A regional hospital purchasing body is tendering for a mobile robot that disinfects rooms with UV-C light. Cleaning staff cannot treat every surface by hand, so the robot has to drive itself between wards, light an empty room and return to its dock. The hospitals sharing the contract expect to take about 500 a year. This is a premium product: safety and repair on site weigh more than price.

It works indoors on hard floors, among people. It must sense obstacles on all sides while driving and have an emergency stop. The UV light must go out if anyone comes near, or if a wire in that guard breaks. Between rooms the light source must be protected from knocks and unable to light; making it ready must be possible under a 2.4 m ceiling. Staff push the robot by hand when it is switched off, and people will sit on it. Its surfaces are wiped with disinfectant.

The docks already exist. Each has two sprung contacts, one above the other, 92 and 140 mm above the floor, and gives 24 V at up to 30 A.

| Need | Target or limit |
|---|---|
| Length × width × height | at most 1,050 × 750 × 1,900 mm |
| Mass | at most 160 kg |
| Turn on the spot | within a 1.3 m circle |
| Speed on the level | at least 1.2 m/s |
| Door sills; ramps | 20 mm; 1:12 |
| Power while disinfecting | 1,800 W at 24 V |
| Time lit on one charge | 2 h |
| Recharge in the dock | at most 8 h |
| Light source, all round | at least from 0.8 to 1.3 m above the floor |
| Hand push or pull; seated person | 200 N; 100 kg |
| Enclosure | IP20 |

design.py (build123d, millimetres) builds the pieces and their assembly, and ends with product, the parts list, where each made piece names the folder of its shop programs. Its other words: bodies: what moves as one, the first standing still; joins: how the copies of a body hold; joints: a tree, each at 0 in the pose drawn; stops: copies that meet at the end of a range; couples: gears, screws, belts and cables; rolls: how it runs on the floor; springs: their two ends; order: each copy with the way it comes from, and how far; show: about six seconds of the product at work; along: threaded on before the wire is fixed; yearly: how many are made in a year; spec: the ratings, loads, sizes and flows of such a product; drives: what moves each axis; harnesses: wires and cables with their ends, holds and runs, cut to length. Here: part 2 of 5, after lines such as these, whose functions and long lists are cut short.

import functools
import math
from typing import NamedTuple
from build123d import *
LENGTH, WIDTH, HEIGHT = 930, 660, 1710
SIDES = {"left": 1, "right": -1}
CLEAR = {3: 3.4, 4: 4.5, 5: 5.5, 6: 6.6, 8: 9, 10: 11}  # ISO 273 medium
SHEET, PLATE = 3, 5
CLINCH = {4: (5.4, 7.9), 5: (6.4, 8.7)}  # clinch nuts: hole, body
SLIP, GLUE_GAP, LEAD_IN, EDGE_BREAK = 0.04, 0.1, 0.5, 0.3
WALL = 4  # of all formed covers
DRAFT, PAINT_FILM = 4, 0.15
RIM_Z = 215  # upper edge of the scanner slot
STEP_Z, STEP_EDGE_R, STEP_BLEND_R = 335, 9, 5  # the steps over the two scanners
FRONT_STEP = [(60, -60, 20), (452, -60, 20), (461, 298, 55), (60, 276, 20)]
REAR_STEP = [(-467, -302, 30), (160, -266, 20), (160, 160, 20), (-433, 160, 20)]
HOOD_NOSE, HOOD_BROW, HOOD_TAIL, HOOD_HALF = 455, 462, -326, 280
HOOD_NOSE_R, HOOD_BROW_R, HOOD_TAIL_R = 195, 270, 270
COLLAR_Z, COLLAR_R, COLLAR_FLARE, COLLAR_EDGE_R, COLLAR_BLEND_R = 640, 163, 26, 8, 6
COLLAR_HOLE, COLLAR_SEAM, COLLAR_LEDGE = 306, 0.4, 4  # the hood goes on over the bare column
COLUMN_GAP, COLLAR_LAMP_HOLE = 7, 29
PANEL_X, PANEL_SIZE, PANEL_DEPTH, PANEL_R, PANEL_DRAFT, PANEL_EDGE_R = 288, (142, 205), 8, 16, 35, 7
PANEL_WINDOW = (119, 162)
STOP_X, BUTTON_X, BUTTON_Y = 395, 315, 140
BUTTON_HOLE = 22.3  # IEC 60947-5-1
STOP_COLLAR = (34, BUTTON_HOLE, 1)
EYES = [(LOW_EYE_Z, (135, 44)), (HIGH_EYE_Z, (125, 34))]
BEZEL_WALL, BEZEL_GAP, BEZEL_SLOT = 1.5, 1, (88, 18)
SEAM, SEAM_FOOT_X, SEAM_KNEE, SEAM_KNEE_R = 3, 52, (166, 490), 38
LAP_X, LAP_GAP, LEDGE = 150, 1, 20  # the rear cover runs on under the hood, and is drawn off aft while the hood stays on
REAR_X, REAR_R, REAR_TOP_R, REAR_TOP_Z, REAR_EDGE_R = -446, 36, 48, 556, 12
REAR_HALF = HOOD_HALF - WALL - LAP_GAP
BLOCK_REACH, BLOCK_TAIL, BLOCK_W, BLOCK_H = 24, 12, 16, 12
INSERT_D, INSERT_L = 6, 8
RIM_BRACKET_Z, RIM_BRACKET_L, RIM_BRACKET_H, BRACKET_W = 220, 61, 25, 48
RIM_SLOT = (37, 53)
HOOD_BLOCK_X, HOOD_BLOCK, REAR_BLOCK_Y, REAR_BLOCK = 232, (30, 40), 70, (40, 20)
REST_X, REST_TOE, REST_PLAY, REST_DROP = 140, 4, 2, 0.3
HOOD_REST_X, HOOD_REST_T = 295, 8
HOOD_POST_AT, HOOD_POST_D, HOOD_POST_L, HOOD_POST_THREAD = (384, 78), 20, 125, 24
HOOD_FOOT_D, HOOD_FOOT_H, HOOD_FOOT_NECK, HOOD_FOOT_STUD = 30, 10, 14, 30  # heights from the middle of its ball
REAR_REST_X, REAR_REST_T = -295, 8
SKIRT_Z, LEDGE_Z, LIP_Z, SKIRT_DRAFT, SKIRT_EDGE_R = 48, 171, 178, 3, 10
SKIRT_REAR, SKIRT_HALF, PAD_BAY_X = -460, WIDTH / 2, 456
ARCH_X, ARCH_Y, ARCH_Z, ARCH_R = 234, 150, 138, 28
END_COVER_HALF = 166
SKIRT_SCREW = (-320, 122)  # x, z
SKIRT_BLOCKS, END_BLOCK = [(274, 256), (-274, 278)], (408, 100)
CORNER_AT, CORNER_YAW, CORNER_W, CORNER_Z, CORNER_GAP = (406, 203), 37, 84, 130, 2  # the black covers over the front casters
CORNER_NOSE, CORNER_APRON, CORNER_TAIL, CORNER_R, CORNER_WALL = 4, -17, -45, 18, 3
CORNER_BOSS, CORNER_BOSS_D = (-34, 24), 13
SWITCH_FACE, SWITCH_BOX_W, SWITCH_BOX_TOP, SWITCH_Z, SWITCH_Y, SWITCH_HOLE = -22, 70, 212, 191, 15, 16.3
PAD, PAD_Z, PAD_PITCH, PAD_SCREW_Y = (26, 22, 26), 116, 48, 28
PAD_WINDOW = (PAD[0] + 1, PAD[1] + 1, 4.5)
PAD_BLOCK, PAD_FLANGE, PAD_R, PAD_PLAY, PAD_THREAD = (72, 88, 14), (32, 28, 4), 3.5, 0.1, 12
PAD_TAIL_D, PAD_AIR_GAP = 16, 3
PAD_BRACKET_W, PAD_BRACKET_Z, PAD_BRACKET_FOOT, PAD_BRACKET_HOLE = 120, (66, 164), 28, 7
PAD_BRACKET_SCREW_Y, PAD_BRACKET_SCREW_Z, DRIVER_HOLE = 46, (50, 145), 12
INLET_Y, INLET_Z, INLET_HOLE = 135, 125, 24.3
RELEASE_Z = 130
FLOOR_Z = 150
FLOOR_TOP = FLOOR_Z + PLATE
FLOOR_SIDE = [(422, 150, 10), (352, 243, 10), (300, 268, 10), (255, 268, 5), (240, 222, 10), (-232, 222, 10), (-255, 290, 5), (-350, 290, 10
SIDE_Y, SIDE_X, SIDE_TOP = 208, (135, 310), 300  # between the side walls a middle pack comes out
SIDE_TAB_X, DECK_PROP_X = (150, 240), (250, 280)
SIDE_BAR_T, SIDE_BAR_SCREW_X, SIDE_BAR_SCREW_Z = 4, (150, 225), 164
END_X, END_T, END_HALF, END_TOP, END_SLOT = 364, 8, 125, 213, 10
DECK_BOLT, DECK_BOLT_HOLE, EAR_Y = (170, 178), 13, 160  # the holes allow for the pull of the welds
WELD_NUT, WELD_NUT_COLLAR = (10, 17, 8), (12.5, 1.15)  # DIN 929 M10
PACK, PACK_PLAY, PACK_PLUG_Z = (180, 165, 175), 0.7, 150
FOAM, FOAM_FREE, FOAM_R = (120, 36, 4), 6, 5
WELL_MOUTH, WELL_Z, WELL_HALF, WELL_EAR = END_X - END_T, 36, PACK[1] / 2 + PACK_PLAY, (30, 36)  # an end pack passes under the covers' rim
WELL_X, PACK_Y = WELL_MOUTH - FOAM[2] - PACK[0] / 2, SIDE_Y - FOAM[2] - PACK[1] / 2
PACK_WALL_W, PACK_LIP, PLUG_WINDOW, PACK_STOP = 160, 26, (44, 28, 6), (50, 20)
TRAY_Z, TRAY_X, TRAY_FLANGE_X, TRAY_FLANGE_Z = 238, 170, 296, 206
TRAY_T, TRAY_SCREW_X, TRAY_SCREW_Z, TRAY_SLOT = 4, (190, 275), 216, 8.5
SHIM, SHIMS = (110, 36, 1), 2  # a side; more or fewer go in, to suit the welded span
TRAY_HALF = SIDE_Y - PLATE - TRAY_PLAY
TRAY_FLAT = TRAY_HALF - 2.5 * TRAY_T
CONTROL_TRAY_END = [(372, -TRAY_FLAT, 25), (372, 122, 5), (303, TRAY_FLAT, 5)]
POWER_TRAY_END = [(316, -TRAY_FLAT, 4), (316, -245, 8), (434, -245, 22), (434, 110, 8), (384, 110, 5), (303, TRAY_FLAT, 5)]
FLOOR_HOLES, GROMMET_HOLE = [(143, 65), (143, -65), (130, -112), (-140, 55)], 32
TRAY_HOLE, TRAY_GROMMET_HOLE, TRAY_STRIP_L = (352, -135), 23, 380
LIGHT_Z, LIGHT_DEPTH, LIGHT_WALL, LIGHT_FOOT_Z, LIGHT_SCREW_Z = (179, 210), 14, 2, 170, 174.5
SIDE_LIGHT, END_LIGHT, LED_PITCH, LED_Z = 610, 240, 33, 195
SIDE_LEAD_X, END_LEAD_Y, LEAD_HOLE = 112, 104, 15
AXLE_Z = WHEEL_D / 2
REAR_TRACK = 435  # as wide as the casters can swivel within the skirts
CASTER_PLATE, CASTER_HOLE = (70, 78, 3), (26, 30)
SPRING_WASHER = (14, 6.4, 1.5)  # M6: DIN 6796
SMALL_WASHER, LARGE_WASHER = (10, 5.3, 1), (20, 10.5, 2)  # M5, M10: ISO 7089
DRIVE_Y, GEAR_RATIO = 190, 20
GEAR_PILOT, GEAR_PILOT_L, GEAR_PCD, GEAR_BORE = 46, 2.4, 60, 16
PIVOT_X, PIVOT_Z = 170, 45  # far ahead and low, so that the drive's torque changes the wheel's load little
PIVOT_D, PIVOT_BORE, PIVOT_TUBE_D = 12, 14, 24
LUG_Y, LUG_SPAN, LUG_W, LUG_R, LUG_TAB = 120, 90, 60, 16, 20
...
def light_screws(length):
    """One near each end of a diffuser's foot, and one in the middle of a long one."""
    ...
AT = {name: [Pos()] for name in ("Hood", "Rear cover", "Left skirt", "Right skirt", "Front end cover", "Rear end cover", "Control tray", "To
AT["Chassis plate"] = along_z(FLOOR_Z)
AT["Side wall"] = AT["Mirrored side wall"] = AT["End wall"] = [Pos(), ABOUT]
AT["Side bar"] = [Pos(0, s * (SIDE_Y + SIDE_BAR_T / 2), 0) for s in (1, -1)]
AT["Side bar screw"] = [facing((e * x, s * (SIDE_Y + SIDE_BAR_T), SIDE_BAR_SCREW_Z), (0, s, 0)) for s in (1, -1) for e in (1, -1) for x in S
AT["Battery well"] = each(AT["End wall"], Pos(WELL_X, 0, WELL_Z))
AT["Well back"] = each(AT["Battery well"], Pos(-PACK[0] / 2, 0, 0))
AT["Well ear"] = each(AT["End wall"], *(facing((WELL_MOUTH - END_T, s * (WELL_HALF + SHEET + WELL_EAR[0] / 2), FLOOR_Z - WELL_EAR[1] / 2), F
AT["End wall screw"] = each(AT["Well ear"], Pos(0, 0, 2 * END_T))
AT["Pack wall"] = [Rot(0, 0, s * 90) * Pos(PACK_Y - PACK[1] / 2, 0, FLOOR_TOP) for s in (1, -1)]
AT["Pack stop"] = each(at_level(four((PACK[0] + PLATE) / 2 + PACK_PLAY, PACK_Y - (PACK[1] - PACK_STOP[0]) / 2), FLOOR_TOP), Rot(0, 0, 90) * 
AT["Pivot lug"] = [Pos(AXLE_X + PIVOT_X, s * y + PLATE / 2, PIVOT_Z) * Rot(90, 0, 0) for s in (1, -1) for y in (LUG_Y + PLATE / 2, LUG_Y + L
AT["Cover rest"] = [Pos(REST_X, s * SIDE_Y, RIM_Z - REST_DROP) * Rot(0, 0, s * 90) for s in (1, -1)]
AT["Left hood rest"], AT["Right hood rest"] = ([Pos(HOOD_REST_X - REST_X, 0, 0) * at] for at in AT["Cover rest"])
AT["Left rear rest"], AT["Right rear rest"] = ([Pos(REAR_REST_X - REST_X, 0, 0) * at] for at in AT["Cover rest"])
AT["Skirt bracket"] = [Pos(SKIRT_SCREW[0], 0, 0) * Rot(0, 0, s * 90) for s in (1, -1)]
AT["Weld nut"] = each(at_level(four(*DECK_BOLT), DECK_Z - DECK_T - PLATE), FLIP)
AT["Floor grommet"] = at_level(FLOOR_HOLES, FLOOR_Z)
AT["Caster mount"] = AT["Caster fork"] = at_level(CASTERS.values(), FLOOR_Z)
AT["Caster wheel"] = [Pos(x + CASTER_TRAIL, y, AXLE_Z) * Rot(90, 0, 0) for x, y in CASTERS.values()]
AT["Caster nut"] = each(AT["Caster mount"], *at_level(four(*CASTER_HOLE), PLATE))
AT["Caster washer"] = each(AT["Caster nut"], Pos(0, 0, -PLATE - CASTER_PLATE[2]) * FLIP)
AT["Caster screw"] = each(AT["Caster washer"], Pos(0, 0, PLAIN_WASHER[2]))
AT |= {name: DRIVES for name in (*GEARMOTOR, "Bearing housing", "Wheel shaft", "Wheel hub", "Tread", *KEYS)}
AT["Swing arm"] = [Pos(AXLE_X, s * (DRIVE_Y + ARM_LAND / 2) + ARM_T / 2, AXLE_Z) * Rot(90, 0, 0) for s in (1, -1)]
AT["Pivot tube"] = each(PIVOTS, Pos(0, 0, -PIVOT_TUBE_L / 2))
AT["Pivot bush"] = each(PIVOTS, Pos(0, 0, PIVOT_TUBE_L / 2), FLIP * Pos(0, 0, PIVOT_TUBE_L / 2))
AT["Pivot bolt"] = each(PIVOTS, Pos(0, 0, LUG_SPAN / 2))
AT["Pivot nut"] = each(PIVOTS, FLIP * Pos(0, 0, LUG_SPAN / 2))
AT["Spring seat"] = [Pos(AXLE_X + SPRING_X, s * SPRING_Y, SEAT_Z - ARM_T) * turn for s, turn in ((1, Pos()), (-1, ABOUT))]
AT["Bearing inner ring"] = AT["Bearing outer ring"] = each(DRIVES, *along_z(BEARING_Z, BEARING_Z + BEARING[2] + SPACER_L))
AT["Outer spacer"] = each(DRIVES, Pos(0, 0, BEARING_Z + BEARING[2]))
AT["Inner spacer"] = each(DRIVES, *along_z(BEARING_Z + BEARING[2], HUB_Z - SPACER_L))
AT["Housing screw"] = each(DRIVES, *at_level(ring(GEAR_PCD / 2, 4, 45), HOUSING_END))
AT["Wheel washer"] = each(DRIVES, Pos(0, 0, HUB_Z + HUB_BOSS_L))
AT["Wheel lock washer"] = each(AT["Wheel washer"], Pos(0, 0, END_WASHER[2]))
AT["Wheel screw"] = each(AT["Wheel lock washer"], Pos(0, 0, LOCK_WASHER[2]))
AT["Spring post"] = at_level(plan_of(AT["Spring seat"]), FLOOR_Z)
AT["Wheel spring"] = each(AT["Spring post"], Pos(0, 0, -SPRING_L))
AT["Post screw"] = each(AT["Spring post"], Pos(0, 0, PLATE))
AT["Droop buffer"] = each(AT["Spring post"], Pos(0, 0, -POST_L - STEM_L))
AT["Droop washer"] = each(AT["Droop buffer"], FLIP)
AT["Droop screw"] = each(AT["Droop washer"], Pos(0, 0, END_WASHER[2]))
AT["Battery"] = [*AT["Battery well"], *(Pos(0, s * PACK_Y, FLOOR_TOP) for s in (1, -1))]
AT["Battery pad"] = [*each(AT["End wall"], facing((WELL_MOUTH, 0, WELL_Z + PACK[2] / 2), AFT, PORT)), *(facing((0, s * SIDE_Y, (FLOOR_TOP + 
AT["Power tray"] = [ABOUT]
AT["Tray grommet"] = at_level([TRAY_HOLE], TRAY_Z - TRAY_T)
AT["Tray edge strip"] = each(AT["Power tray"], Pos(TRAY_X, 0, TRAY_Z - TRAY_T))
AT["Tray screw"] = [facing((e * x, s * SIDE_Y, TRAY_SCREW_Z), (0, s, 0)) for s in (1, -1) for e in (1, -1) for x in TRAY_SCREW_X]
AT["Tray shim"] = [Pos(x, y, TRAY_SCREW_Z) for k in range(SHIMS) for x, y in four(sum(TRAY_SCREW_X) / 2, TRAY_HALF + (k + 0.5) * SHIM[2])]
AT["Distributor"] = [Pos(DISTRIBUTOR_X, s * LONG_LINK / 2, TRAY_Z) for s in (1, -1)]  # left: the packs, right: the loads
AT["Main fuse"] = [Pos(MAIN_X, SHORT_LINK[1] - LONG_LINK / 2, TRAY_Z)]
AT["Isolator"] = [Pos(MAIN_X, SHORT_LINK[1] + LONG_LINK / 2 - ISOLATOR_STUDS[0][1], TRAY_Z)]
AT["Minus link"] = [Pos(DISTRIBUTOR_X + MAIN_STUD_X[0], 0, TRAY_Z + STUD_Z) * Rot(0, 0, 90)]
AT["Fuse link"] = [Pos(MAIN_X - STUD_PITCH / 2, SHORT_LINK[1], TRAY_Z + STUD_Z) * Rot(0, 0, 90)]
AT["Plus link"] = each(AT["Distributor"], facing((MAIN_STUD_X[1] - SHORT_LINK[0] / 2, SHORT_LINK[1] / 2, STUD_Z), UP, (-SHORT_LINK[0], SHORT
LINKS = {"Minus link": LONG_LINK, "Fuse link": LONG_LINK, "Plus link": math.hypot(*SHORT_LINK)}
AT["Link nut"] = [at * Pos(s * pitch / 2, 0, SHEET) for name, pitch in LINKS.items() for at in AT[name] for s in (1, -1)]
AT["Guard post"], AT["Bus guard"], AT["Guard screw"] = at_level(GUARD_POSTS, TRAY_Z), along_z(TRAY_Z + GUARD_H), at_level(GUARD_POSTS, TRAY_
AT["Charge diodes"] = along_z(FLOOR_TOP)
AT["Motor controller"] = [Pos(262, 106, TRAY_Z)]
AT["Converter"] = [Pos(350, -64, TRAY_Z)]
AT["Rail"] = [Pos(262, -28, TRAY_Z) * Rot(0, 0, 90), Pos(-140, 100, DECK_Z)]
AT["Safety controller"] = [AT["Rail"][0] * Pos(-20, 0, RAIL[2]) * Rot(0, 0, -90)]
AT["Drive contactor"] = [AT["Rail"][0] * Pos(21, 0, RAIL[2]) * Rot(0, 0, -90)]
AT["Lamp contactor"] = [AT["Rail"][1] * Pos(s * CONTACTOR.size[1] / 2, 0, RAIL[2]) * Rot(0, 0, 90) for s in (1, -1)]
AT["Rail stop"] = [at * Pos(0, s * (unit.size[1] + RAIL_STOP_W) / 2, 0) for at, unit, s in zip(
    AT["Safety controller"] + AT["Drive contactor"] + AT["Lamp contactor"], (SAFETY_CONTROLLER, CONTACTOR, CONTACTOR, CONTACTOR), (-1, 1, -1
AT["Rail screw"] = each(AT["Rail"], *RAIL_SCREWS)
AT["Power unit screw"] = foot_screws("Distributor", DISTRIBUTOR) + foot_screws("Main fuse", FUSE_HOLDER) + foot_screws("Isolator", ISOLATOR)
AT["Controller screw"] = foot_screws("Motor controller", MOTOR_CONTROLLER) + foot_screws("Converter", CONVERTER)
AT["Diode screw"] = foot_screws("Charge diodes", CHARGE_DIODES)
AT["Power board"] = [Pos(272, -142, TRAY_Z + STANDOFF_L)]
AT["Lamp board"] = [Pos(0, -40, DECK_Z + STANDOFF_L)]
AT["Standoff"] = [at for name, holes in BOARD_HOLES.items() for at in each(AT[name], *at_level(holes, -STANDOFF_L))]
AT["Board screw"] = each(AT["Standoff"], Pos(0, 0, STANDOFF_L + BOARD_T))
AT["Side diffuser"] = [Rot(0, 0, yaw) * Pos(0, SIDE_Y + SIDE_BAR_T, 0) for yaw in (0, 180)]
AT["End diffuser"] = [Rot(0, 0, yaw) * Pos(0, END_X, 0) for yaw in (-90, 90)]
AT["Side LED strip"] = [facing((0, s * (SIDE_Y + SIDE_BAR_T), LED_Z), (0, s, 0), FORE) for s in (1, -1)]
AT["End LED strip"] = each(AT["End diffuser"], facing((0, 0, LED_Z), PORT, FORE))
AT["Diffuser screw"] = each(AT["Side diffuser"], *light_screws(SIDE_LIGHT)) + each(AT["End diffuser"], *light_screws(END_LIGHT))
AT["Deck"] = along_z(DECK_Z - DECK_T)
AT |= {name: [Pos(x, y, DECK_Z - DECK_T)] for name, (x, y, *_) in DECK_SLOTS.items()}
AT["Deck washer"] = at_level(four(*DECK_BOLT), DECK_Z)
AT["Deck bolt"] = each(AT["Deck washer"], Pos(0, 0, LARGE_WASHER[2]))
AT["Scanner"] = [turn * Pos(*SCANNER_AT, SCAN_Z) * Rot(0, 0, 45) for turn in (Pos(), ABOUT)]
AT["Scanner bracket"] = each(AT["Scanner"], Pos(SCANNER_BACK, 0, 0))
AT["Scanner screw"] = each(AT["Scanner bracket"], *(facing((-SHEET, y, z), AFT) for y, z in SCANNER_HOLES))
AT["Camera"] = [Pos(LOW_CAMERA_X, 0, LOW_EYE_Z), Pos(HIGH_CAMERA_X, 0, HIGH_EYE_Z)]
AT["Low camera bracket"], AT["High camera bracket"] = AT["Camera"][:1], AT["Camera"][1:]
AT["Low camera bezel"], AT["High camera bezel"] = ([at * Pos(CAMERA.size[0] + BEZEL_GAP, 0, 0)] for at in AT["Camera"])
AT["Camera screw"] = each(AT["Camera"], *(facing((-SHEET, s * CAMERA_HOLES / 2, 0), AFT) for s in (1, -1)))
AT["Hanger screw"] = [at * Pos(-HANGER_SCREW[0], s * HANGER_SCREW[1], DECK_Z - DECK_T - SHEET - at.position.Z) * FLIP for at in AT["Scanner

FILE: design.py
AT["High hanger screw"] = [Pos(HIGH_CAMERA_X - HANGER_SCREW[0] + HANGER_REACH - HIGH_HANGER_REACH, s * HANGER_SCREW[1], FRAME_TOP_Z - SHEET) * FLIP for s in (1, -1)]
AT["Inverter"] = [Pos(BAY_X, 0, DECK_Z)]
AT["Computer"] = [Pos(290, 55, DECK_Z)]
AT["Router"] = [Pos(270, -115, DECK_Z)]
AT["Deck earth screw"] = at_level([(-100, 14), (-20, -152)], DECK_Z)
AT["Deck unit screw"] = foot_screws("Inverter", INVERTER) + foot_screws("Computer", COMPUTER) + foot_screws("Router", ROUTER)

# Lamp drivers on their cooled shelf
AT["Fan wall"] = [Pos(BAY_X, 0, 0) * turn for turn in (Pos(), ABOUT)]
AT["Baffle"] = each(AT["Fan wall"], Pos(BAFFLE_X, 0, 0))
FAN_WALL_SCREWS = [Pos(s * 75, FAN_WALL_FOOT - 12, DECK_Z + SHEET) for s in (1, -1)]
DRIVER_PITCH = LAMP_DRIVER.size[1] + SHELF_SLOT[1]
OUTER_SLOT_Y = DRIVER_PITCH * (LAMPS / 2 - 1)
SHELF_NUTS = [Pos(s * 72, OUTER_SLOT_Y, SHELF_Z - SHEET) * FLIP for s in (1, -1)]
FAN_NUTS = [facing((x, FAN_WALL_Y - SHEET, FAN_Z + z), STARBOARD) for x, z in four(FAN[2] / 2, FAN[2] / 2)]
AT["Fan wall screw"] = each(AT["Fan wall"], *FAN_WALL_SCREWS)
AT["Fan"] = each(AT["Fan wall"], facing((0, FAN_WALL_Y, FAN_Z), PORT, FORE))
AT["Fan nut"], AT["Shelf nut"] = each(AT["Fan wall"], *FAN_NUTS), each(AT["Fan wall"], *SHELF_NUTS)
AT["Fan screw"] = each(AT["Fan nut"], FLIP * Pos(0, 0, SHEET + FAN[1]))
AT["Shelf screw"] = each(AT["Shelf nut"], FLIP * Pos(0, 0, SHEET + PLATE))
AT["Driver shelf"] = [Pos(SHELF_X, 0, SHELF_Z)]
AT["Lamp driver"] = [Pos(SHELF_X, DRIVER_PITCH * ((LAMPS - 1) / 2 - k), SHELF_Z + PLATE) for k in range(LAMPS)]
AT["Driver screw"] = foot_screws("Lamp driver", LAMP_DRIVER)

# Tower
ROUND_LAMPS = [Rot(0, 0, 360 * k / LAMPS) * Pos(LAMP_RING_R, 0, 0) for k in range(LAMPS)]
BETWEEN = 180 / LAMPS
AT["Frame screw"] = at_level(FRAME_SCREWS, DECK_Z + FRAME_T)
AT["Frame grommet"] = at_level(FRAME_HOLES, FRAME_TOP_Z - FRAME_T)
AT["Tower fan"] = each(along_z(FRAME_TOP_Z - FRAME_T), FLIP)
AT["Tower fan nut"] = at_level(four(TOWER_FAN[2] / 2, TOWER_FAN[2] / 2), FRAME_TOP_Z)
AT["Tower fan screw"] = each(AT["Tower fan nut"], FLIP * Pos(0, 0, FRAME_T + TOWER_FAN[1]))
AT["Tower base"] = along_z(FRAME_TOP_Z)
AT["Column"] = AT["Collar plate"] = along_z(TOWER_Z)
AT["Column screw"] = each(at_level(ring(PORT_R, LAMPS, BETWEEN), FRAME_TOP_Z - FRAME_T), FLIP)
AT["Wire rod"] = at_level(ring(WIRE_ROD_R, 2, WIRE_ROD_YAW), TOWER_Z)
AT["Rod screw"] = each(at_level(plan_of(AT["Wire rod"]), FRAME_TOP_Z - FRAME_T), FLIP)
AT["Rod grommet"] = at_level(plan_of(AT["Wire rod"]), CAP_Z)
AT["Low lamp sleeve"] = AT["Lamp cup"] = each(ROUND_LAMPS, Pos(0, 0, TOWER_Z - SEAT_DEPTH))
AT["Lamp cushion"] = each(AT["Lamp cup"], Pos(0, 0, CUP_FLOOR))
AT["UV lamp"] = each(ROUND_LAMPS, Pos(0, 0, LAMP_Z))
AT["Lamp support"] = each(along_z(*SUPPORT_Z), Pos(), ABOUT)
AT["Lamp grommet"] = each(along_z(*SUPPORT_Z), *ROUND_LAMPS)
SUPPORT_TABS = [Pos(), Rot(0, 0, 90)]
SUPPORT_SCREWS = each(SUPPORT_TABS, facing((COLUMN_FLAT + SUPPORT_T, 0, 7 - SUPPORT_TAB[1]), FORE, PORT))
AT["Support screw"] = each(AT["Lamp support"], *SUPPORT_SCREWS)
AT["Base earth screw"], AT["Head earth screw"] = [Pos(-120, -60, FRAME_TOP_Z) * FLIP], [Pos(0, -75, CAP_Z + HEAD_T)]
AT["Head post"] = at_level(ring(PORT_R, 4, BETWEEN), COLUMN_TOP)
AT["Head screw"] = at_level(ring(PORT_R, 4, BETWEEN), CAP_Z + HEAD_T)
AT["Head plate"] = AT["Cap"] = along_z(CAP_Z)
AT["Lamp holder"] = each(ROUND_LAMPS, Pos(0, 0, CAP_Z))
AT["High lamp sleeve"] = each(AT["Lamp holder"], Pos(0, 0, HOLDER_SEAT - HOLDER_L - HIGH_FERRULE_L))
AT["Lamp socket"] = each(ROUND_LAMPS, Pos(0, 0, CAP_Z + HEAD_T))
AT["Socket screw"] = each(AT["Lamp socket"], *(Pos(0, s * SOCKET_HOLES / 2, SHEET) for s in (1, -1)))
AT["Motion sensor"] = [Rot(0, 0, 180 + s * BETWEEN) * Pos(MOTION_SENSOR_R, 0, CAP_Z) for s in (-1, 1)]
AT["Sleeve sensor"] = [Rot(0, 0, s * SLEEVE_SENSOR_YAW) * Pos(MOTION_SENSOR_R, 0, CAP_Z) for s in (1, -1)]
AT["Sensor screw"] = each(AT["Motion sensor"] + AT["Sleeve sensor"], *(Pos(0, s * MOTION_SENSOR_HOLES / 2, HEAD_T) for s in (1, -1)))
AT["Small motion sensor"] = [Rot(0, 0, yaw) * Pos(LAMP_RING_R, 0, CAP_Z) * FLIP for yaw in SMALL_SENSOR_YAWS]
AT["Thermostat"] = [Rot(0, 0, THERMOSTAT_YAW) * Pos(THERMOSTAT_R, 0, CAP_Z) * FLIP]
AT["Sensor nut"] = each(AT["Small motion sensor"], FLIP * Pos(0, 0, HEAD_T))
AT["Cap block"] = [Rot(0, 0, s * yaw) * Pos(math.sqrt((CAP_D / 2 - WALL - HEAD_T * tan(DRAFT)) ** 2 - BLOCK_W**2 / 4) - BLOCK_REACH, 0, CAP_Z + HEAD_T) for yaw in CAP_BLOCK_YAWS for s in (1, -1)]
AT["Cap screw"] = each(AT["Cap block"], Pos(0, 0, -HEAD_T) * FLIP)
AT["Sleeve"] = AT["Sleeve foot ring"] = each(along_z(SLEEVE_Z), Pos(), ABOUT)
AT["Sleeve top ring"] = each(along_z(SLEEVE_TOP - SLEEVE_RING_T), Pos(), ABOUT)
SEAM_MAGNETS = [facing((s * MAGNET_R, SLEEVE_SEAM / 2, MAGNET_Z), STARBOARD) for s in (1, -1)]  # north outward at one end, south at the other
AT["Foot magnet"], AT["Top magnet"] = each(AT["Sleeve foot ring"], *SEAM_MAGNETS), each(AT["Sleeve top ring"], *SEAM_MAGNETS)

# Covers and what they carry
AT["Hood block"] = [step_block(*FRONT_STEP[2:], 0, HOOD_BLOCK_X, RIM_BRACKET_Z), wall_block((HOOD_BLOCK_X, -HOOD_HALF), -90, RIM_BRACKET_Z)]
AT["Rim bracket"] = [Pos(block.position.X, s * SIDE_Y, RIM_BRACKET_Z) * Rot(0, 0, s * 90) for block, s in zip(AT["Hood block"], (1, -1))]
HOOD_FEET = [crown(HOOD_POST_AT[0], s * HOOD_POST_AT[1], WALL + HOOD_FOOT_H) for s in (1, -1)]
AT["Hood foot"] = [Pos(at.position) for at in HOOD_FEET]
AT["Hood post"] = at_level(plan_of(HOOD_FEET), DECK_Z)
AT["Hood foot nut"] = each(AT["Hood post"], Pos(0, 0, HOOD_POST_L))
AT["Hood post screw"] = each(AT["Hood post"], Pos(0, 0, -DECK_T) * FLIP)
AT["Rear block"] = [wall_block((REAR_X, REAR_BLOCK_Y), 180, TRAY_Z), step_block(REAR_STEP[3], REAR_STEP[0], 1, -REAR_BLOCK_Y, TRAY_Z)]
AT["Rim screw"] = each(AT["Hood block"], Pos(0, 0, -SHEET) * FLIP) + each(AT["Rear block"], Pos(0, 0, -TRAY_T) * FLIP)
AT["Display"] = [crown(PANEL_X, depth=PANEL_DEPTH + WALL + BLOCK_H)]
AT["Display block"] = each(AT["Display"], *(Pos(0, s * (DISPLAY.size[1] + BLOCK_W + 1) / 2, 0) for s in (1, -1)))
AT["Display clamp"] = each(AT["Display"], Pos(0, 0, -SHEET))
AT["Display screw"] = each(AT["Display block"], Pos(0, 0, -SHEET) * FLIP)
AT["Stop collar"] = [crown(STOP_X)]
AT["Stop button"] = each(AT["Stop collar"], Pos(0, 0, STOP_COLLAR[2]))
AT["Push button"] = [crown(BUTTON_X, s * BUTTON_Y) for s in (1, -1)]
AT["Button nut"] = each(AT["Stop collar"] + AT["Push button"], FLIP * Pos(0, 0, WALL))
AT["Skirt block"] = [Pos(x, s * y, FLOOR_TOP) * Rot(0, 0, 180 * (x < 0)) for s in (1, -1) for x, y in SKIRT_BLOCKS]
AT["End block"] = [Pos(x, y, FLOOR_TOP) * Rot(0, 0, math.copysign(90, y)) for x, y in four(*END_BLOCK)]
AT["Corner cover"], AT["Switch corner"] = ([Pos(CORNER_AT[0], s * CORNER_AT[1], 0) * Rot(0, 0, s * CORNER_YAW)] for s in (1, -1))
CORNER_BOSSES = [Pos(CORNER_BOSS[0], s * CORNER_BOSS[1], FLOOR_TOP) for s in (1, -1)]
BLOCKS = ["Hood block", "Rear block", "Display block", "Skirt block", "End block", "Cap block"]
AT |= {f"{name} insert": each(AT[name], FLIP) for name in BLOCKS}
AT["Corner insert"] = each(each(AT["Corner cover"] + AT["Switch corner"], *CORNER_BOSSES), FLIP)
AT["Floor screw"] = each(AT["Corner insert"] + AT["Skirt block insert"] + AT["End block insert"], Pos(0, 0, PLATE))
AT["Skirt screw"] = [on_skirt(SKIRT_HALF, -s * SKIRT_SCREW[0], SKIRT_SCREW[1], s * 90) for s in (1, -1)]
AT["Skirt nut"] = each(AT["Skirt screw"], FLIP * Pos(0, 0, WALL * cos(SKIRT_DRAFT) + SHEET))
SWITCHES = [facing((SWITCH_FACE, s * SWITCH_Y, SWITCH_Z), FORE, PORT) for s in (-1, 1)]
AT["Reset button"], AT["Key switch"] = ([at] for at in each(AT["Switch corner"], *SWITCHES))
AT["Switch nut"] = each(AT["Reset button"] + AT["Key switch"], FLIP * Pos(0, 0, CORNER_WALL))
PAD_BAY = on_skirt(PAD_BAY_X, 0, PAD_Z, 0)
PAD_SPOTS = [(0, s * PAD_PITCH / 2) for s in (1, -1)]
AT["Pad block"] = [PAD_BAY * Pos(0, 0, -WALL)]
AT["Charging pad"] = each([PAD_BAY], *at_level(PAD_SPOTS, 0))
AT["Pad washer"] = each(AT["Charging pad"], Pos(0, 0, -PAD[2]) * FLIP)
AT["Pad screw"] = each(AT["Pad washer"], Pos(0, 0, SPRING_WASHER[2]))
AT["Pad block screw"] = each([PAD_BAY], *at_level(four(PAD_SCREW_Y, PAD_PITCH / 2), PAINT_FILM))
AT["Pad bracket"] = [Pos()]
AT["Pad back screw"] = each(AT["Pad block"], *(Pos(s * PAD_SCREW_Y, 0, -PAD_BLOCK[2] - SHEET) * FLIP for s in (1, -1)))
AT["Pad bracket washer"] = [facing((END_X + SHEET, s * PAD_BRACKET_SCREW_Y, z), FORE) for z in PAD_BRACKET_SCREW_Z for s in (1, -1)]
AT["Pad bracket screw"] = each(AT["Pad bracket washer"], Pos(0, 0, SMALL_WASHER[2]))
AT["Charging inlet"] = [on_skirt(-SKIRT_REAR, -INLET_Y, INLET_Z, 180) * Pos(0, 0, PAINT_FILM)]
AT["Inlet nut"] = each(AT["Charging inlet"], FLIP * Pos(0, 0, WALL + PAINT_FILM))
AT["Brake release"] = [on_skirt(-SKIRT_REAR, 0, RELEASE_Z, 180) * Pos(0, 0, PAINT_FILM)]
AT["Release nut"] = each(AT["Brake release"], FLIP * Pos(0, 0, WALL + PAINT_FILM))


# ---------------------------------------------------------------- Covers


def panel_window():
    middle = crown(PANEL_X, depth=PANEL_DEPTH + WALL / 2).position
    return Pos(middle) * outline(oblong(*(s * size / 2 for size in PANEL_WINDOW for s in (-1, 1)), 6))


def make_hood():
    with BuildPart() as hood:
        add(hood_skin())
        add(hood_skin(WALL), mode=Mode.SUBTRACT)
        split(bisect_by=Plane.XY.offset(RIM_Z))
        extrude(Plane.XZ * outline(seam_line()), SKIRT_HALF, both=True, mode=Mode.SUBTRACT)
        with BuildSketch(Plane.YZ):  # the two cameras' windows
            for z, size in EYES:
                with Locations((0, z)):
                    SlotOverall(*size)
        extrude(amount=LENGTH / 2, mode=Mode.SUBTRACT)
        extrude(panel_window(), PANEL_WINDOW[0] / 4, both=True, mode=Mode.SUBTRACT)
        drill(each(AT["Stop collar"] + AT["Push button"], Pos(0, 0, 1)), BUTTON_HOLE, WALL + 2)
        drill(along_z(COLLAR_Z), COLLAR_HOLE, WALL)
    return hood.part


def make_bezel(place, window):
    """The recess round a camera: a cup that is bonded into the hood's window and ends flush with its skin."""
    with BuildPart() as bezel:
        with BuildSketch(Plane.YZ):
            SlotOverall(*(size - 2 * GLUE_GAP for size in window))
        extrude(amount=window[1])
        add(place.inverse() * hood_skin(), mode=Mode.INTERSECT)
        with BuildSketch(Plane.YZ.offset(BEZEL_WALL)):
            SlotOverall(*(size - 2 * (GLUE_GAP + BEZEL_WALL) for size in window))
        extrude(amount=window[1], mode=Mode.SUBTRACT)
        with BuildSketch(Plane.YZ):
            SlotOverall(*BEZEL_SLOT)
        extrude(amount=BEZEL_WALL, mode=Mode.SUBTRACT)
    return bezel.part


def make_low_camera_bezel():
    return make_bezel(*AT["Low camera bezel"], EYES[0][1])


def make_high_camera_bezel():
    return make_bezel(*AT["High camera bezel"], EYES[1][1])


def make_collar_plate():
    """Stays on the tower, flush in the hood's collar, which it centres."""
    with BuildPart() as plate:
        with BuildSketch():
            Circle(COLLAR_HOLE / 2 - COLLAR_SEAM)
            add(outline(column_corners(), -COLUMN_GAP), mode=Mode.SUBTRACT)
            pierce(ring(LAMP_RING_R, LAMPS), COLLAR_LAMP_HOLE)
        extrude(amount=WALL)
    return plate.part


def make_rear_cover():
    with BuildPart() as cover:
        add(rear_skin())
        add(rear_skin(WALL), mode=Mode.SUBTRACT)
        split(bisect_by=Plane.XY.offset(RIM_Z))
        split(bisect_by=Plane.YZ.offset(LAP_X), keep=Keep.BOTTOM)
        extrude(Pos(0, 0, STEP_Z) * outline(rear_opening()), COLLAR_Z - STEP_Z, UP, mode=Mode.SUBTRACT)
    return cover.part


def corner_notch(side):
    """Plan of the room that the skirts leave for a corner cover."""
    half = CORNER_W / 2 + CORNER_GAP
    return AT["Corner cover" if side > 0 else "Switch corner"][0] * outline(oblong(2 * CORNER_TAIL, -CORNER_TAIL, -half, half))


def wheel_arch():
    return outline(oblong(ARCH_X, LENGTH / 2, 0, ARCH_Z, ARCH_R))


def caster_arch(side):
    """Front view of the wheel arch's other end, in the front end cover."""
    return Plane.YZ * outline(oblong(*sorted((side * ARCH_Y, side * SKIRT_HALF)), 0, CORNER_Z - CORNER_GAP, ARCH_R))


def skirt_part(x0, x1, y0, y1):
    with BuildPart() as part:
        add(skirt_skin())
        add(skirt_skin(WALL), mode=Mode.SUBTRACT)
        extrude(Pos(0, 0, SKIRT_Z) * outline(oblong(x0, x1, y0, y1)), LIP_Z - SKIRT_Z, UP, mode=Mode.INTERSECT)
        for side in SIDES.values():
            extrude(Pos(0, 0, CORNER_Z - CORNER_GAP) * corner_notch(side), RIM_Z - CORNER_Z, UP, mode=Mode.SUBTRACT)
    return part.part

@functools.cache
def make_left_skirt():
    with BuildPart() as skirt:
        add(skirt_part(-LENGTH, CORNER_AT[0], END_COVER_HALF + SEAM, WIDTH))
        extrude(Plane.XZ * wheel_arch(), WIDTH, both=True, mode=Mode.SUBTRACT)
        drill([AT["Skirt screw"][0] * Pos(0, 0, 1)], CLEAR[5], WALL + 2)
    return skirt.part


def make_right_skirt():
    with BuildPart() as skirt:
        mirror(make_left_skirt(), Plane.XZ)
    return skirt.part


def make_front_end_cover():
    with BuildPart() as cover:
        add(skirt_part(0, LENGTH, -END_COVER_HALF, END_COVER_HALF))
        extrude([caster_arch(side) for side in SIDES.values()], LENGTH, FORE, mode=Mode.SUBTRACT)
        with BuildSketch(PAD_BAY), Locations(*PAD_SPOTS):
            RectangleRounded(*PAD_WINDOW)
        extrude(amount=WALL + 1, both=True, mode=Mode.SUBTRACT)
        drill(each(AT["Pad block screw"], Pos(0, 0, 1)), CLEAR[4], WALL + 2)
    return cover.part


def make_rear_end_cover():
    with BuildPart() as cover:
        add(skirt_part(-LENGTH, 0, -END_COVER_HALF, END_COVER_HALF))
        drill(each(AT["Charging inlet"], Pos(0, 0, 1)), INLET_HOLE, WALL + 2)
        drill(each(AT["Brake release"], Pos(0, 0, 1)), SWITCH_HOLE, WALL + 2)
    return cover.part


def make_corner_cover(switch_box=False):
    half, wall = CORNER_W / 2, CORNER_WALL
    with BuildPart() as cover:
        plan = both_sides([(CORNER_NOSE, half, CORNER_R), (2 * CORNER_TAIL, half, CORNER_R)])
        extrude(Pos(0, 0, CORNER_Z) * outline(plan), LEDGE_Z - CORNER_Z, UP)
        fillet(cover.edges().group_by(Axis.Z)[-1], 5)
        extrude(Pos(0, 0, CORNER_Z) * outline(plan, wall), LEDGE_Z - CORNER_Z - wall, UP, mode=Mode.SUBTRACT)
        extrude(outline(oblong(3 * CORNER_TAIL, CORNER_APRON, -CORNER_W, CORNER_W)), FLOOR_TOP, UP, mode=Mode.SUBTRACT)
        if switch_box:
            box = oblong(2 * CORNER_TAIL, SWITCH_FACE, -SWITCH_BOX_W / 2, SWITCH_BOX_W / 2, 5)
            extrude(Pos(0, 0, LEDGE_Z) * outline(box), SWITCH_BOX_TOP - LEDGE_Z, UP)
            extrude(Pos(0, 0, LEDGE_Z) * outline(box, wall), SWITCH_BOX_TOP - LEDGE_Z - wall, UP, mode=Mode.SUBTRACT)
            drill(SWITCHES, SWITCH_HOLE, wall)
        split(bisect_by=Plane.YZ.offset(CORNER_TAIL))
        with Locations(*CORNER_BOSSES):
            Cylinder(CORNER_BOSS_D / 2, LEDGE_Z - wall - FLOOR_TOP, align=ON_BASE)
        drill(each(CORNER_BOSSES, FLIP), INSERT_D, INSERT_L + 2)
    return cover.part


def make_switch_corner():
    return make_corner_cover(switch_box=True)


def make_cover_block(wide=BLOCK_W, high=BLOCK_H):
    with BuildPart() as block:
        side_view = [(-BLOCK_TAIL, 0), (BLOCK_REACH, 0), (BLOCK_REACH - high * tan(DRAFT), high), (-BLOCK_TAIL, high)]
        extrude(Plane.XZ * outline(side_view), wide / 2, both=True)
        drill([FLIP], INSERT_D, BLOCK_H)
    return block.part


def make_hood_block():
    return make_cover_block(*HOOD_BLOCK)


def make_rear_block():
    """Takes the push of someone who moves the robot by its rear cover."""
    return make_cover_block(*REAR_BLOCK)


def make_hood_post():
    """Stands on the deck. The swivel foot in its top is set to the hood's height by a gauge from the tower base, and locked with a nut."""
    with BuildPart() as post:
        revolve(turned((HOOD_POST_D, 0, HOOD_POST_L)))
        chamfer(post.edges().filter_by(GeomType.CIRCLE), LEAD_IN)
        for place in (Pos(0, 0, HOOD_POST_L), FLIP):
            tap_blind(place, 8, HOOD_POST_THREAD)
    return post.part


def make_display_clamp():
    span = DISPLAY.size[1] + BLOCK_W + 1
    with BuildPart() as clamp:
        with BuildSketch():
            RectangleRounded(60, span + BLOCK_W, 5)
            pierce([(0, span / 2), (0, -span / 2)], CLEAR[5])
        extrude(amount=SHEET)
    return clamp.part


def pad_section(size, play=0.0):
    return outline(oblong(-size[0] / 2, size[0] / 2, -size[1] / 2, size[1] / 2, PAD_R), -play)


def make_pad_block():
    """The pads' flanges bear in its pockets, where the cover traps them; their tails pass through it."""
    with BuildPart() as block:
        Box(*PAD_BLOCK, align=HANGING)
        extrude([Pos(x, y) * pad_section(PAD_FLANGE, PAD_PLAY) for x, y in PAD_SPOTS], PAD_FLANGE[2] + PAD_PLAY, DOWN, mode=Mode.SUBTRACT)
        drill(PAD_SPOTS, PAD_TAIL_D + LEAD_IN, PAD_BLOCK[2])
        drill(four(PAD_SCREW_Y, PAD_PITCH / 2), 4, PAD_BLOCK[2])
        drill(ring(PAD_SCREW_Y, 2), 5, PAD_BLOCK[2])
    return block.part


def make_pad_bracket():
    """Takes the dock's push from the pad block to the end wall. Its feet have wide holes, by which the pads are set to the cover's windows."""
    (low, high), back = PAD_BRACKET_Z, (AT["Pad block"][0] * Pos(0, 0, -PAD_BLOCK[2])).position
    web = [(back.X - (z - back.Z) * tan(SKIRT_DRAFT), z) for z in PAD_BRACKET_Z]
    path = [(END_X + SHEET, low + SHEET - PAD_BRACKET_FOOT), (END_X + SHEET, low), *web, (END_X, high), (END_X, high - PAD_BRACKET_FOOT)]
    with BuildPart() as bracket:
        extrude(Plane.XZ * folded(path, SHEET), PAD_BRACKET_W / 2, both=True)
        drill(AT["Charging pad"], PAD_TAIL_D + 2 * PAD_AIR_GAP, PAD[2])
        drill(each(AT["Pad back screw"], Pos(0, 0, 1)), CLEAR[5], SHEET + 2)
        drill(AT["Pad bracket washer"], PAD_BRACKET_HOLE, SHEET)
        drill([on_skirt(PAD_BAY_X, s * PAD_BRACKET_SCREW_Y, PAD_BRACKET_SCREW_Z[1] + 1, 0) for s in (1, -1)], DRIVER_HOLE, PAD[2])
        with BuildSketch(Plane.YZ.offset(END_X)), Locations((0, high - PAD_BRACKET_FOOT)):  # lets a driver reach the upper pad's screw
            RectangleRounded(2 * DRIVER_HOLE, 2 * DRIVER_HOLE, 5)
        extrude(amount=SHEET, mode=Mode.SUBTRACT)
    return bracket.part


def make_charging_pad():
    """The cable's lug is screwed straight onto its tail, with no plastic in the joint."""
    with BuildPart() as pad:
        extrude(pad_section(PAD), WALL + PAD_PLAY, DOWN)
        extrude(Pos(0, 0, -WALL - PAD_PLAY) * pad_section(PAD_FLANGE), PAD_FLANGE[2], DOWN)
        Cylinder(PAD_TAIL_D / 2, PAD[2], align=HANGING)
        tap_blind(Pos(0, 0, -PAD[2]) * FLIP, 6, PAD_THREAD)
    return pad.part


def diffuser_section():
    """A channel that is open toward the chassis wall, on a foot that the skirt hides."""
    (low, high), t, deep = LIGHT_Z, LIGHT_WALL, LIGHT_DEPTH
    return outline([(0, LIGHT_FOOT_Z), (t, LIGHT_FOOT_Z), (t, low, 1), (deep, low, 3), (deep, high, 3), (0, high), (0, high - t), (deep - t, high - t, 1), (deep - t, low + t, 1), (0, low + t, 3)])


def make_diffuser(length):
    with BuildPart() as diffuser:
        extrude(Plane.YZ * diffuser_section(), length / 2, both=True)
        drill(light_screws(length), CLEAR[4], LIGHT_WALL)  # a size over, for the acrylic to grow
    return diffuser.part


def make_side_diffuser():
    return make_diffuser(SIDE_LIGHT)


def make_end_diffuser():
    return make_diffuser(END_LIGHT)


def make_cap():
    with BuildPart() as cap:
        add(cap_skin())
        add(cap_skin(WALL), mode=Mode.SUBTRACT)
        split(bisect_by=Plane.XY)
    return cap.part


SLEEVE_PARTING = Plane((0, SLEEVE_SEAM / 2, 0), z_dir=PORT)


def make_sleeve():
    with BuildPart() as shell:
        revolve(turned((SLEEVE_D, 0, SLEEVE_L), bore=SLEEVE_D - 2 * SLEEVE_T))
        split(bisect_by=SLEEVE_PARTING)
    return shell.part


def magnet_seats(places):
    radius, depth = (MAGNET[0] + GLUE_GAP) / 2, MAGNET[1]
    section = Plane.XZ * outline([(0, -depth - 0.6 * radius), (radius, -depth), (radius, 1), (0, 1)])  # with the drill's point
    for at in places:
        revolve(at * section, at.z_axis, mode=Mode.SUBTRACT)


def make_sleeve_foot_ring():
    """Rests on the collar's top and centres on its flank."""
    with BuildPart() as foot:
        revolve(turned((SLEEVE_RING_D, 0, SLEEVE_RING_T), bore=SLEEVE_BORE))
        drill([FLIP], SLEEVE_SEAT_D, SLEEVE_REBATE)
        split(bisect_by=SLEEVE_PARTING)
        magnet_seats(SEAM_MAGNETS)
    return foot.part


def make_sleeve_top_ring():
    """Works a sleeve sensor. If the sleeve is nudged, this meets the metal lamp holders, not the quartz."""
    with BuildPart() as top:
        revolve(turned((SLEEVE_RING_D, 0, SLEEVE_REBATE), (SLEEVE_D, SLEEVE_REBATE, SLEEVE_RING_T), bore=SLEEVE_TOP_BORE))
        fillet(rims(top, (SLEEVE_D, SLEEVE_RING_T)), SLEEVE_EDGE_R)
        split(bisect_by=SLEEVE_PARTING)
        magnet_seats(SEAM_MAGNETS)
    return top.part


# ---------------------------------------------------------------- Chassis


def make_chassis_plate():
    """Notched at both ends, where the packs slide into their wells."""
    end, back = FLOOR_SIDE[0][0], WELL_X - PACK[0] / 2 - SHEET
    with BuildPart() as plate:
        with BuildSketch():
            add(outline(both_sides([(back, WELL_HALF, 3), (end, WELL_HALF, 5), *FLOOR_SIDE, (-end, WELL_HALF, 5), (-back, WELL_HALF, 3)])))
            for name, turn in (("Pivot lug", 0), ("Pack stop", 90)):
                with Locations(*plan_of(each(AT[name], Pos(0, 0, PLATE / 2)))):
                    Rectangle(LUG_TAB + 0.2, PLATE + 0.2, rotation=turn, mode=Mode.SUBTRACT)
            with Locations(*(point for x in SIDE_TAB_X for point in four(x, SIDE_Y - PLATE / 2))):
                Rectangle(LUG_TAB + 0.2, PLATE + 0.4, mode=Mode.SUBTRACT)
            pierce(plan_of(AT["Caster screw"] + AT["Post screw"]), CLEAR[8])
            pierce(plan_of(AT["Floor screw"]), CLEAR[5])
            pierce(plan_of(AT["Diode screw"]), 4)
            pierce(FLOOR_HOLES, GROMMET_HOLE)
        extrude(amount=PLATE)
    return plate.part


@functools.cache
def make_side_wall():
    """Two tabs locate it in the chassis plate. The deck is bolted to its ear, and lies on its prop."""
    top, (near, far) = DECK_Z - DECK_T, SIDE_X
    with BuildPart() as wall:
        extrude(Plane.YZ.offset(near) * folded([(SIDE_Y, FLOOR_TOP), (SIDE_Y, top), (EAR_Y, top)], PLATE), far - near, FORE)
        extrude(Plane.XZ * outline(oblong(2 * DECK_BOLT[0] - near, LENGTH, SIDE_TOP, COLLAR_Z, 10)), WIDTH, both=True, mode=Mode.SUBTRACT)
        with BuildSketch(Plane.XZ.offset(-SIDE_Y)):
            add(outline(oblong(*DECK_PROP_X, FLOOR_TOP, top, 3)))
            with Locations(*((x, FLOOR_TOP) for x in SIDE_TAB_X)):
                Rectangle(LUG_TAB, PLATE - 1, align=(Align.CENTER, Align.MAX))
        extrude(amount=PLATE)
        with BuildSketch(Plane.XZ.offset(-SIDE_Y)), Locations(*((x, TRAY_SCREW_Z) for x in TRAY_SCREW_X)):
            SlotOverall(TRAY_SLOT, CLEAR[5])
        extrude(amount=PLATE, mode=Mode.SUBTRACT)
        drill(AT["Deck washer"], WELD_NUT_COLLAR[0], DECK_T + PLATE)
        drill(AT["Side bar screw"], 6, SIDE_BAR_T + PLATE)
        drill(AT["Diffuser screw"], CLEAR[4], LIGHT_WALL + SIDE_BAR_T + PLATE)  # room for the screw's tip
    return wall.part


def make_mirrored_side_wall():
    with BuildPart() as wall:
        mirror(make_side_wall(), Plane.XZ)
    return wall.part


def make_side_bar():
    """Ties two side walls together, shuts a middle pack in and carries a status light. Its ends pass over the casters' nuts."""
    half, knee, low = SIDE_LIGHT / 2, SIDE_BAR_SCREW_X[1] + 12, FLOOR_TOP + 1
    front = [(knee, low, 3), (knee + 12, LIGHT_FOOT_Z - 2, 3), (half, LIGHT_FOOT_Z - 2, 2), (half, LIGHT_Z[1], 2)]
    with BuildPart() as bar:
        with BuildSketch(Plane.XZ):
            add(outline([*front, *((-x, z, r) for x, z, r in reversed(front))]))
            pierce([(e * x, SIDE_BAR_SCREW_Z) for e in (1, -1) for x in SIDE_BAR_SCREW_X], CLEAR[6])
            pierce([(at.position.X, LIGHT_SCREW_Z) for at in light_screws(SIDE_LIGHT)], 3)
            pierce([(SIDE_LEAD_X, LED_Z)], LEAD_HOLE)
        extrude(amount=SIDE_BAR_T / 2, both=True)
    return bar.part


def make_end_wall():
    """The well's door and bumper: it bears on the well's edges and carries a status light. Its slots straddle the chassis plate."""
    side, ear_z, slot_z = WELL_HALF + SHEET, FLOOR_Z - WELL_EAR[1], FLOOR_Z + (PLATE - END_SLOT) / 2
    ear, waist = side + WELL_EAR[0], WELL_HALF - 2
    left = [(side, WELL_Z - SHEET, 6), (side, ear_z - 10, 8), (ear, ear_z, 5), (ear, slot_z, 3), (waist, slot_z, 3), (waist, slot_z + END_SLOT, 3), (END_HALF, slot_z + END_SLOT, 3), (END_HALF, END_TOP, 3)]
    with BuildPart() as wall:
        extrude(Plane.YZ.offset(WELL_MOUTH) * outline([*left, *((-y, z, r) for y, z, r in reversed(left))]), END_T, FORE)
        drill([facing((END_X, -END_LEAD_Y, LED_Z), FORE)], LEAD_HOLE, END_T)
        drill(AT["Diffuser screw"], 3, LIGHT_WALL + END_T)
        drill(AT["End wall screw"], CLEAR[6], END_T)
        drill(AT["Pad bracket washer"], 5, SHEET + END_T)
    return wall.part


def make_battery_well():
    half, top = WELL_HALF, FLOOR_Z - WELL_Z
    with BuildPart() as well:
        extrude(Plane.YZ.offset(-PACK[0] / 2 - SHEET) * folded([(half, top), (half, 0), (-half, 0), (-half, top)], SHEET), SHEET + PACK[0] + FOAM[2], FORE)
    return well.part


def make_well_ear():
    with BuildPart() as ear:
        with BuildSketch():
            RectangleRounded(*WELL_EAR, 5)
            pierce([(0, 0)], 6)
        extrude(amount=END_T)
    return ear.part


def make_pack_wall(plug_window=False):
    """A pack is pressed against it, and its lip holds the pack down."""
    top = PACK[2] + PACK_PLAY
    with BuildPart() as wall:
        extrude(Plane.XZ * folded([(0, 0), (0, top), (PACK_LIP, top)], SHEET), PACK_WALL_W / 2, both=True)
        if plug_window:
            with BuildSketch(Plane.YZ), Locations((0, PACK_PLUG_Z)):
                RectangleRounded(*PLUG_WINDOW)
            extrude(amount=-SHEET, mode=Mode.SUBTRACT)
    return wall.part


def make_well_back():
    return make_pack_wall(plug_window=True)

def make_pack_stop():
    with BuildPart() as stop:
        with BuildSketch():
            RectangleRounded(*PACK_STOP, 2, align=(Align.CENTER, Align.MIN))
            Rectangle(LUG_TAB, PLATE - 1, align=(Align.CENTER, Align.MAX))  # tab, plug-welded from below
        extrude(amount=PLATE)
    return stop.part


def make_battery_pad():
    with BuildPart() as pad:
        with BuildSketch():
            RectangleRounded(*FOAM[:2], FOAM_R)
        extrude(amount=FOAM_FREE)
    return pad.part


def make_pivot_lug():
    top = FLOOR_Z - PIVOT_Z
    with BuildPart() as lug:
        with BuildSketch():
            add(outline([(-LUG_R, -LUG_R, 12), (LUG_R, -LUG_R, 12), (LUG_W / 2, top), (-LUG_W / 2, top)]))
            add(outline(oblong(-LUG_TAB / 2, LUG_TAB / 2, top, top + PLATE - 1)))
            pierce([(0, 0)], PIVOT_D)
        extrude(amount=PLATE)
    return lug.part


def make_rim_bracket():
    with BuildPart() as bracket:
        extrude(Plane.XZ * folded([(0, RIM_BRACKET_H), (0, -SHEET), (RIM_BRACKET_L, -SHEET)], SHEET), BRACKET_W / 2, both=True)
        with BuildSketch(), Locations((sum(RIM_SLOT) / 2, 0)):
            SlotCenterToCenter(RIM_SLOT[1] - RIM_SLOT[0], CLEAR[5])
        extrude(amount=-SHEET, mode=Mode.SUBTRACT)
    return bracket.part


def make_rest(rim_y, t, ramp=False):
    """A gusset on a side wall, whose toe lies under a cover's rim."""
    toe = rim_y - SIDE_Y
    shoulder = toe - WALL - REST_PLAY
    stop = [] if ramp else [(shoulder, 12, 4)]
    with BuildPart() as rest:
        extrude(Plane.XZ * outline([(0, -REST_TOE), (toe, -REST_TOE, 1), (toe, 0, 1), (shoulder, 0), *stop, (0, RIM_BRACKET_H)]), t / 2, both=True)
    return rest.part


def make_cover_rest():
    """The rear cover's rim slides onto its toe, between its shoulder and the hood."""
    return make_rest(REAR_HALF, SHEET)


def make_left_hood_rest():
    rim = step_rim(*FRONT_STEP[2:], 0, HOOD_REST_X)
    return make_rest(round(rim.Y, 1), HOOD_REST_T)


def make_right_hood_rest():
    into_corner = HOOD_REST_X - (HOOD_NOSE - HOOD_NOSE_R)
    return make_rest(round(HOOD_HALF - HOOD_NOSE_R + math.sqrt(HOOD_NOSE_R**2 - into_corner**2), 1), HOOD_REST_T)


def make_left_rear_rest():
    """The rear cover's rim rides up its ramp when the cover is shifted to pass the scanner."""
    return make_rest(REAR_HALF, REAR_REST_T, ramp=True)


def make_right_rear_rest():
    rim = step_rim(*REAR_STEP[:2], 0, REAR_REST_X)
    return make_rest(round(-rim.Y, 1), REAR_REST_T, ramp=True)


def make_skirt_bracket():
    knee, foot = ((SKIRT_HALF - WALL - (z - SKIRT_Z) * tan(SKIRT_DRAFT), z) for z in (FLOOR_Z, SKIRT_SCREW[1] - 12))
    with BuildPart() as bracket:
        extrude(Plane.XZ * folded([foot, knee, ((REAR_TRACK + CASTER_PLATE[1]) / 2 + 2, FLOOR_Z)], SHEET), BRACKET_W / 2, both=True)
        drill([on_skirt(SKIRT_HALF, 0, SKIRT_SCREW[1], 0)], CLINCH[5][0], 2 * WALL + SHEET)
    return bracket.part


def make_tray(far_end, holes):
    """Ties the side walls together and carries switchgear. One corner clears a scanner."""
    section = folded([(TRAY_HALF, TRAY_FLANGE_Z), (TRAY_HALF, TRAY_Z), (-TRAY_HALF, TRAY_Z), (-TRAY_HALF, TRAY_FLANGE_Z)], TRAY_T)
    with BuildPart() as tray:
        extrude(Plane.YZ.offset(TRAY_X) * section, TRAY_FLANGE_X - TRAY_X, FORE)
        extrude(Pos(0, 0, TRAY_Z) * outline([(TRAY_X, -TRAY_FLAT), *far_end, (TRAY_X, TRAY_FLAT)]), TRAY_T, DOWN)
        drill(AT["Tray screw"], 5, PLATE + 2 * TRAY_T)
        for size, places in holes.items():
            drill(at_level(plan_of(places), TRAY_Z), size, TRAY_T)
    return tray.part


def make_control_tray():
    return make_tray(CONTROL_TRAY_END, {4: AT["Controller screw"] + AT["Rail screw"][:2], 3: AT["Standoff"][:4], TRAY_GROMMET_HOLE: AT["Tray grommet"]})


def make_power_tray():
    return make_tray(POWER_TRAY_END, {4: each([ABOUT], *AT["Power unit screw"], *AT["Guard post"]), CLEAR[5]: each([ABOUT], *AT["Rear block"]), KNOB_D + 2: each([ABOUT], *AT["Isolator"])})


def make_tray_shim():
    """Is hung over a tray's two screws before they are tightened."""
    long, high, t = SHIM
    with BuildPart() as shim:
        with BuildSketch(Plane.XZ):
            with Locations((0, TRAY_FLANGE_Z - TRAY_SCREW_Z)):
                RectangleRounded(long, high, 3, align=(Align.CENTER, Align.MIN))
            with Locations((0, -high / 2)), GridLocations(TRAY_SCREW_X[1] - TRAY_SCREW_X[0], 0, 2, 1):
                SlotCenterToCenter(high, CLEAR[5], rotation=90, mode=Mode.SUBTRACT)
        extrude(amount=t / 2, both=True)
    return shim.part


def make_link(pitch):
    with BuildPart() as link:
        with BuildSketch():
            RectangleRounded(pitch + LINK_W + 4, LINK_W, 4)
            pierce([(pitch / 2, 0), (-pitch / 2, 0)], CLEAR[6])
        extrude(amount=SHEET)
    return link.part


def make_plus_link():
    return make_link(LINKS["Plus link"])


def make_minus_link():
    return make_link(LONG_LINK)


def make_bus_guard():
    """Covers every stud and link; it lies on the distributors' ribs and is drawn out aft."""
    with BuildPart() as guard:
        with BuildSketch():
            add(outline(GUARD))
            pierce(GUARD_POSTS, CLEAR[4])
        extrude(amount=GUARD_T)
    return guard.part


# ---------------------------------------------------------------- Drive unit


def make_tube(outside, bore, length, edge=0.0):
    with BuildPart() as tube:
        revolve(turned((outside, 0, length), bore=bore))
        if edge:
            chamfer(tube.edges().filter_by(GeomType.CIRCLE), edge)
    return tube.part


def swing_arm_blank():
    nose = PIVOT_X + ARM_END_R + 2
    with BuildPart() as arm:
        with BuildSketch():
            add(outline([(nose, -ARM_R, 16), (nose, 2 * ARM_END_R - ARM_R, 16), (20, ARM_R, 60), (-ARM_R, ARM_R, 36), (-ARM_R, -ARM_R, 36)]))
            with Locations((SPRING_X, SEAT_Z - ARM_T / 2 - AXLE_Z)):
                Rectangle(SEAT_TAB + 0.2, ARM_T + 0.2, mode=Mode.SUBTRACT)
            pierce([(0, 0)], GEAR_PILOT)
            pierce([(PIVOT_X, PIVOT_Z - AXLE_Z)], PIVOT_TUBE_D + 0.2)
            pierce(ring(GEAR_PCD / 2, 4, 45), CLEAR[5])
        extrude(amount=ARM_T)
    return arm.part


def make_swing_arm():
    """The faced end sets the bearings' end float, whatever the plate's thickness."""
    with BuildPart() as arm:
        add(swing_arm_blank())
        with Locations(*along_z(0, ARM_T)):
            Box(2 * ARM_LAND_X, 2 * ARM_LAND_X, 2 * ARM_SKIM, mode=Mode.SUBTRACT)
    return arm.part


def make_spring_seat():
    half = DRIVE_Y - ARM_SKIM - SPRING_Y
    with BuildPart() as seat:
        with BuildSketch():
            add(outline([(-half, -half, 16), (half, -half, 16), (half, half), (-half, half)]))
            add(outline(oblong(-SEAT_TAB / 2, SEAT_TAB / 2, half, half + ARM_T - 1)))
            SlotOverall(*SEAT_SLOT, mode=Mode.SUBTRACT)
        extrude(amount=ARM_T)
    return seat.part


def make_pivot_tube():
    return make_tube(PIVOT_TUBE_D, PIVOT_BORE, PIVOT_TUBE_L, LEAD_IN)


def make_spring_post():
    """Guides the spring; its shoulder stops the arm's rise."""
    end = -POST_L - STEM_L
    with BuildPart() as post:
        revolve(turned((STEM_D, end, -POST_L), (POST_D, -POST_L, 0)))
        chamfer(rims(post, (STEM_D, end), (POST_D, -POST_L), (POST_D, 0)), LEAD_IN)
        for place in (Pos(), Pos(0, 0, end) * FLIP):
            tap_blind(place, 8, END_THREAD)
    return post.part


def make_wheel_spring():
    return make_tube(SPRING_D, SPRING_D - 2 * SPRING_WIRE, SPRING_L)
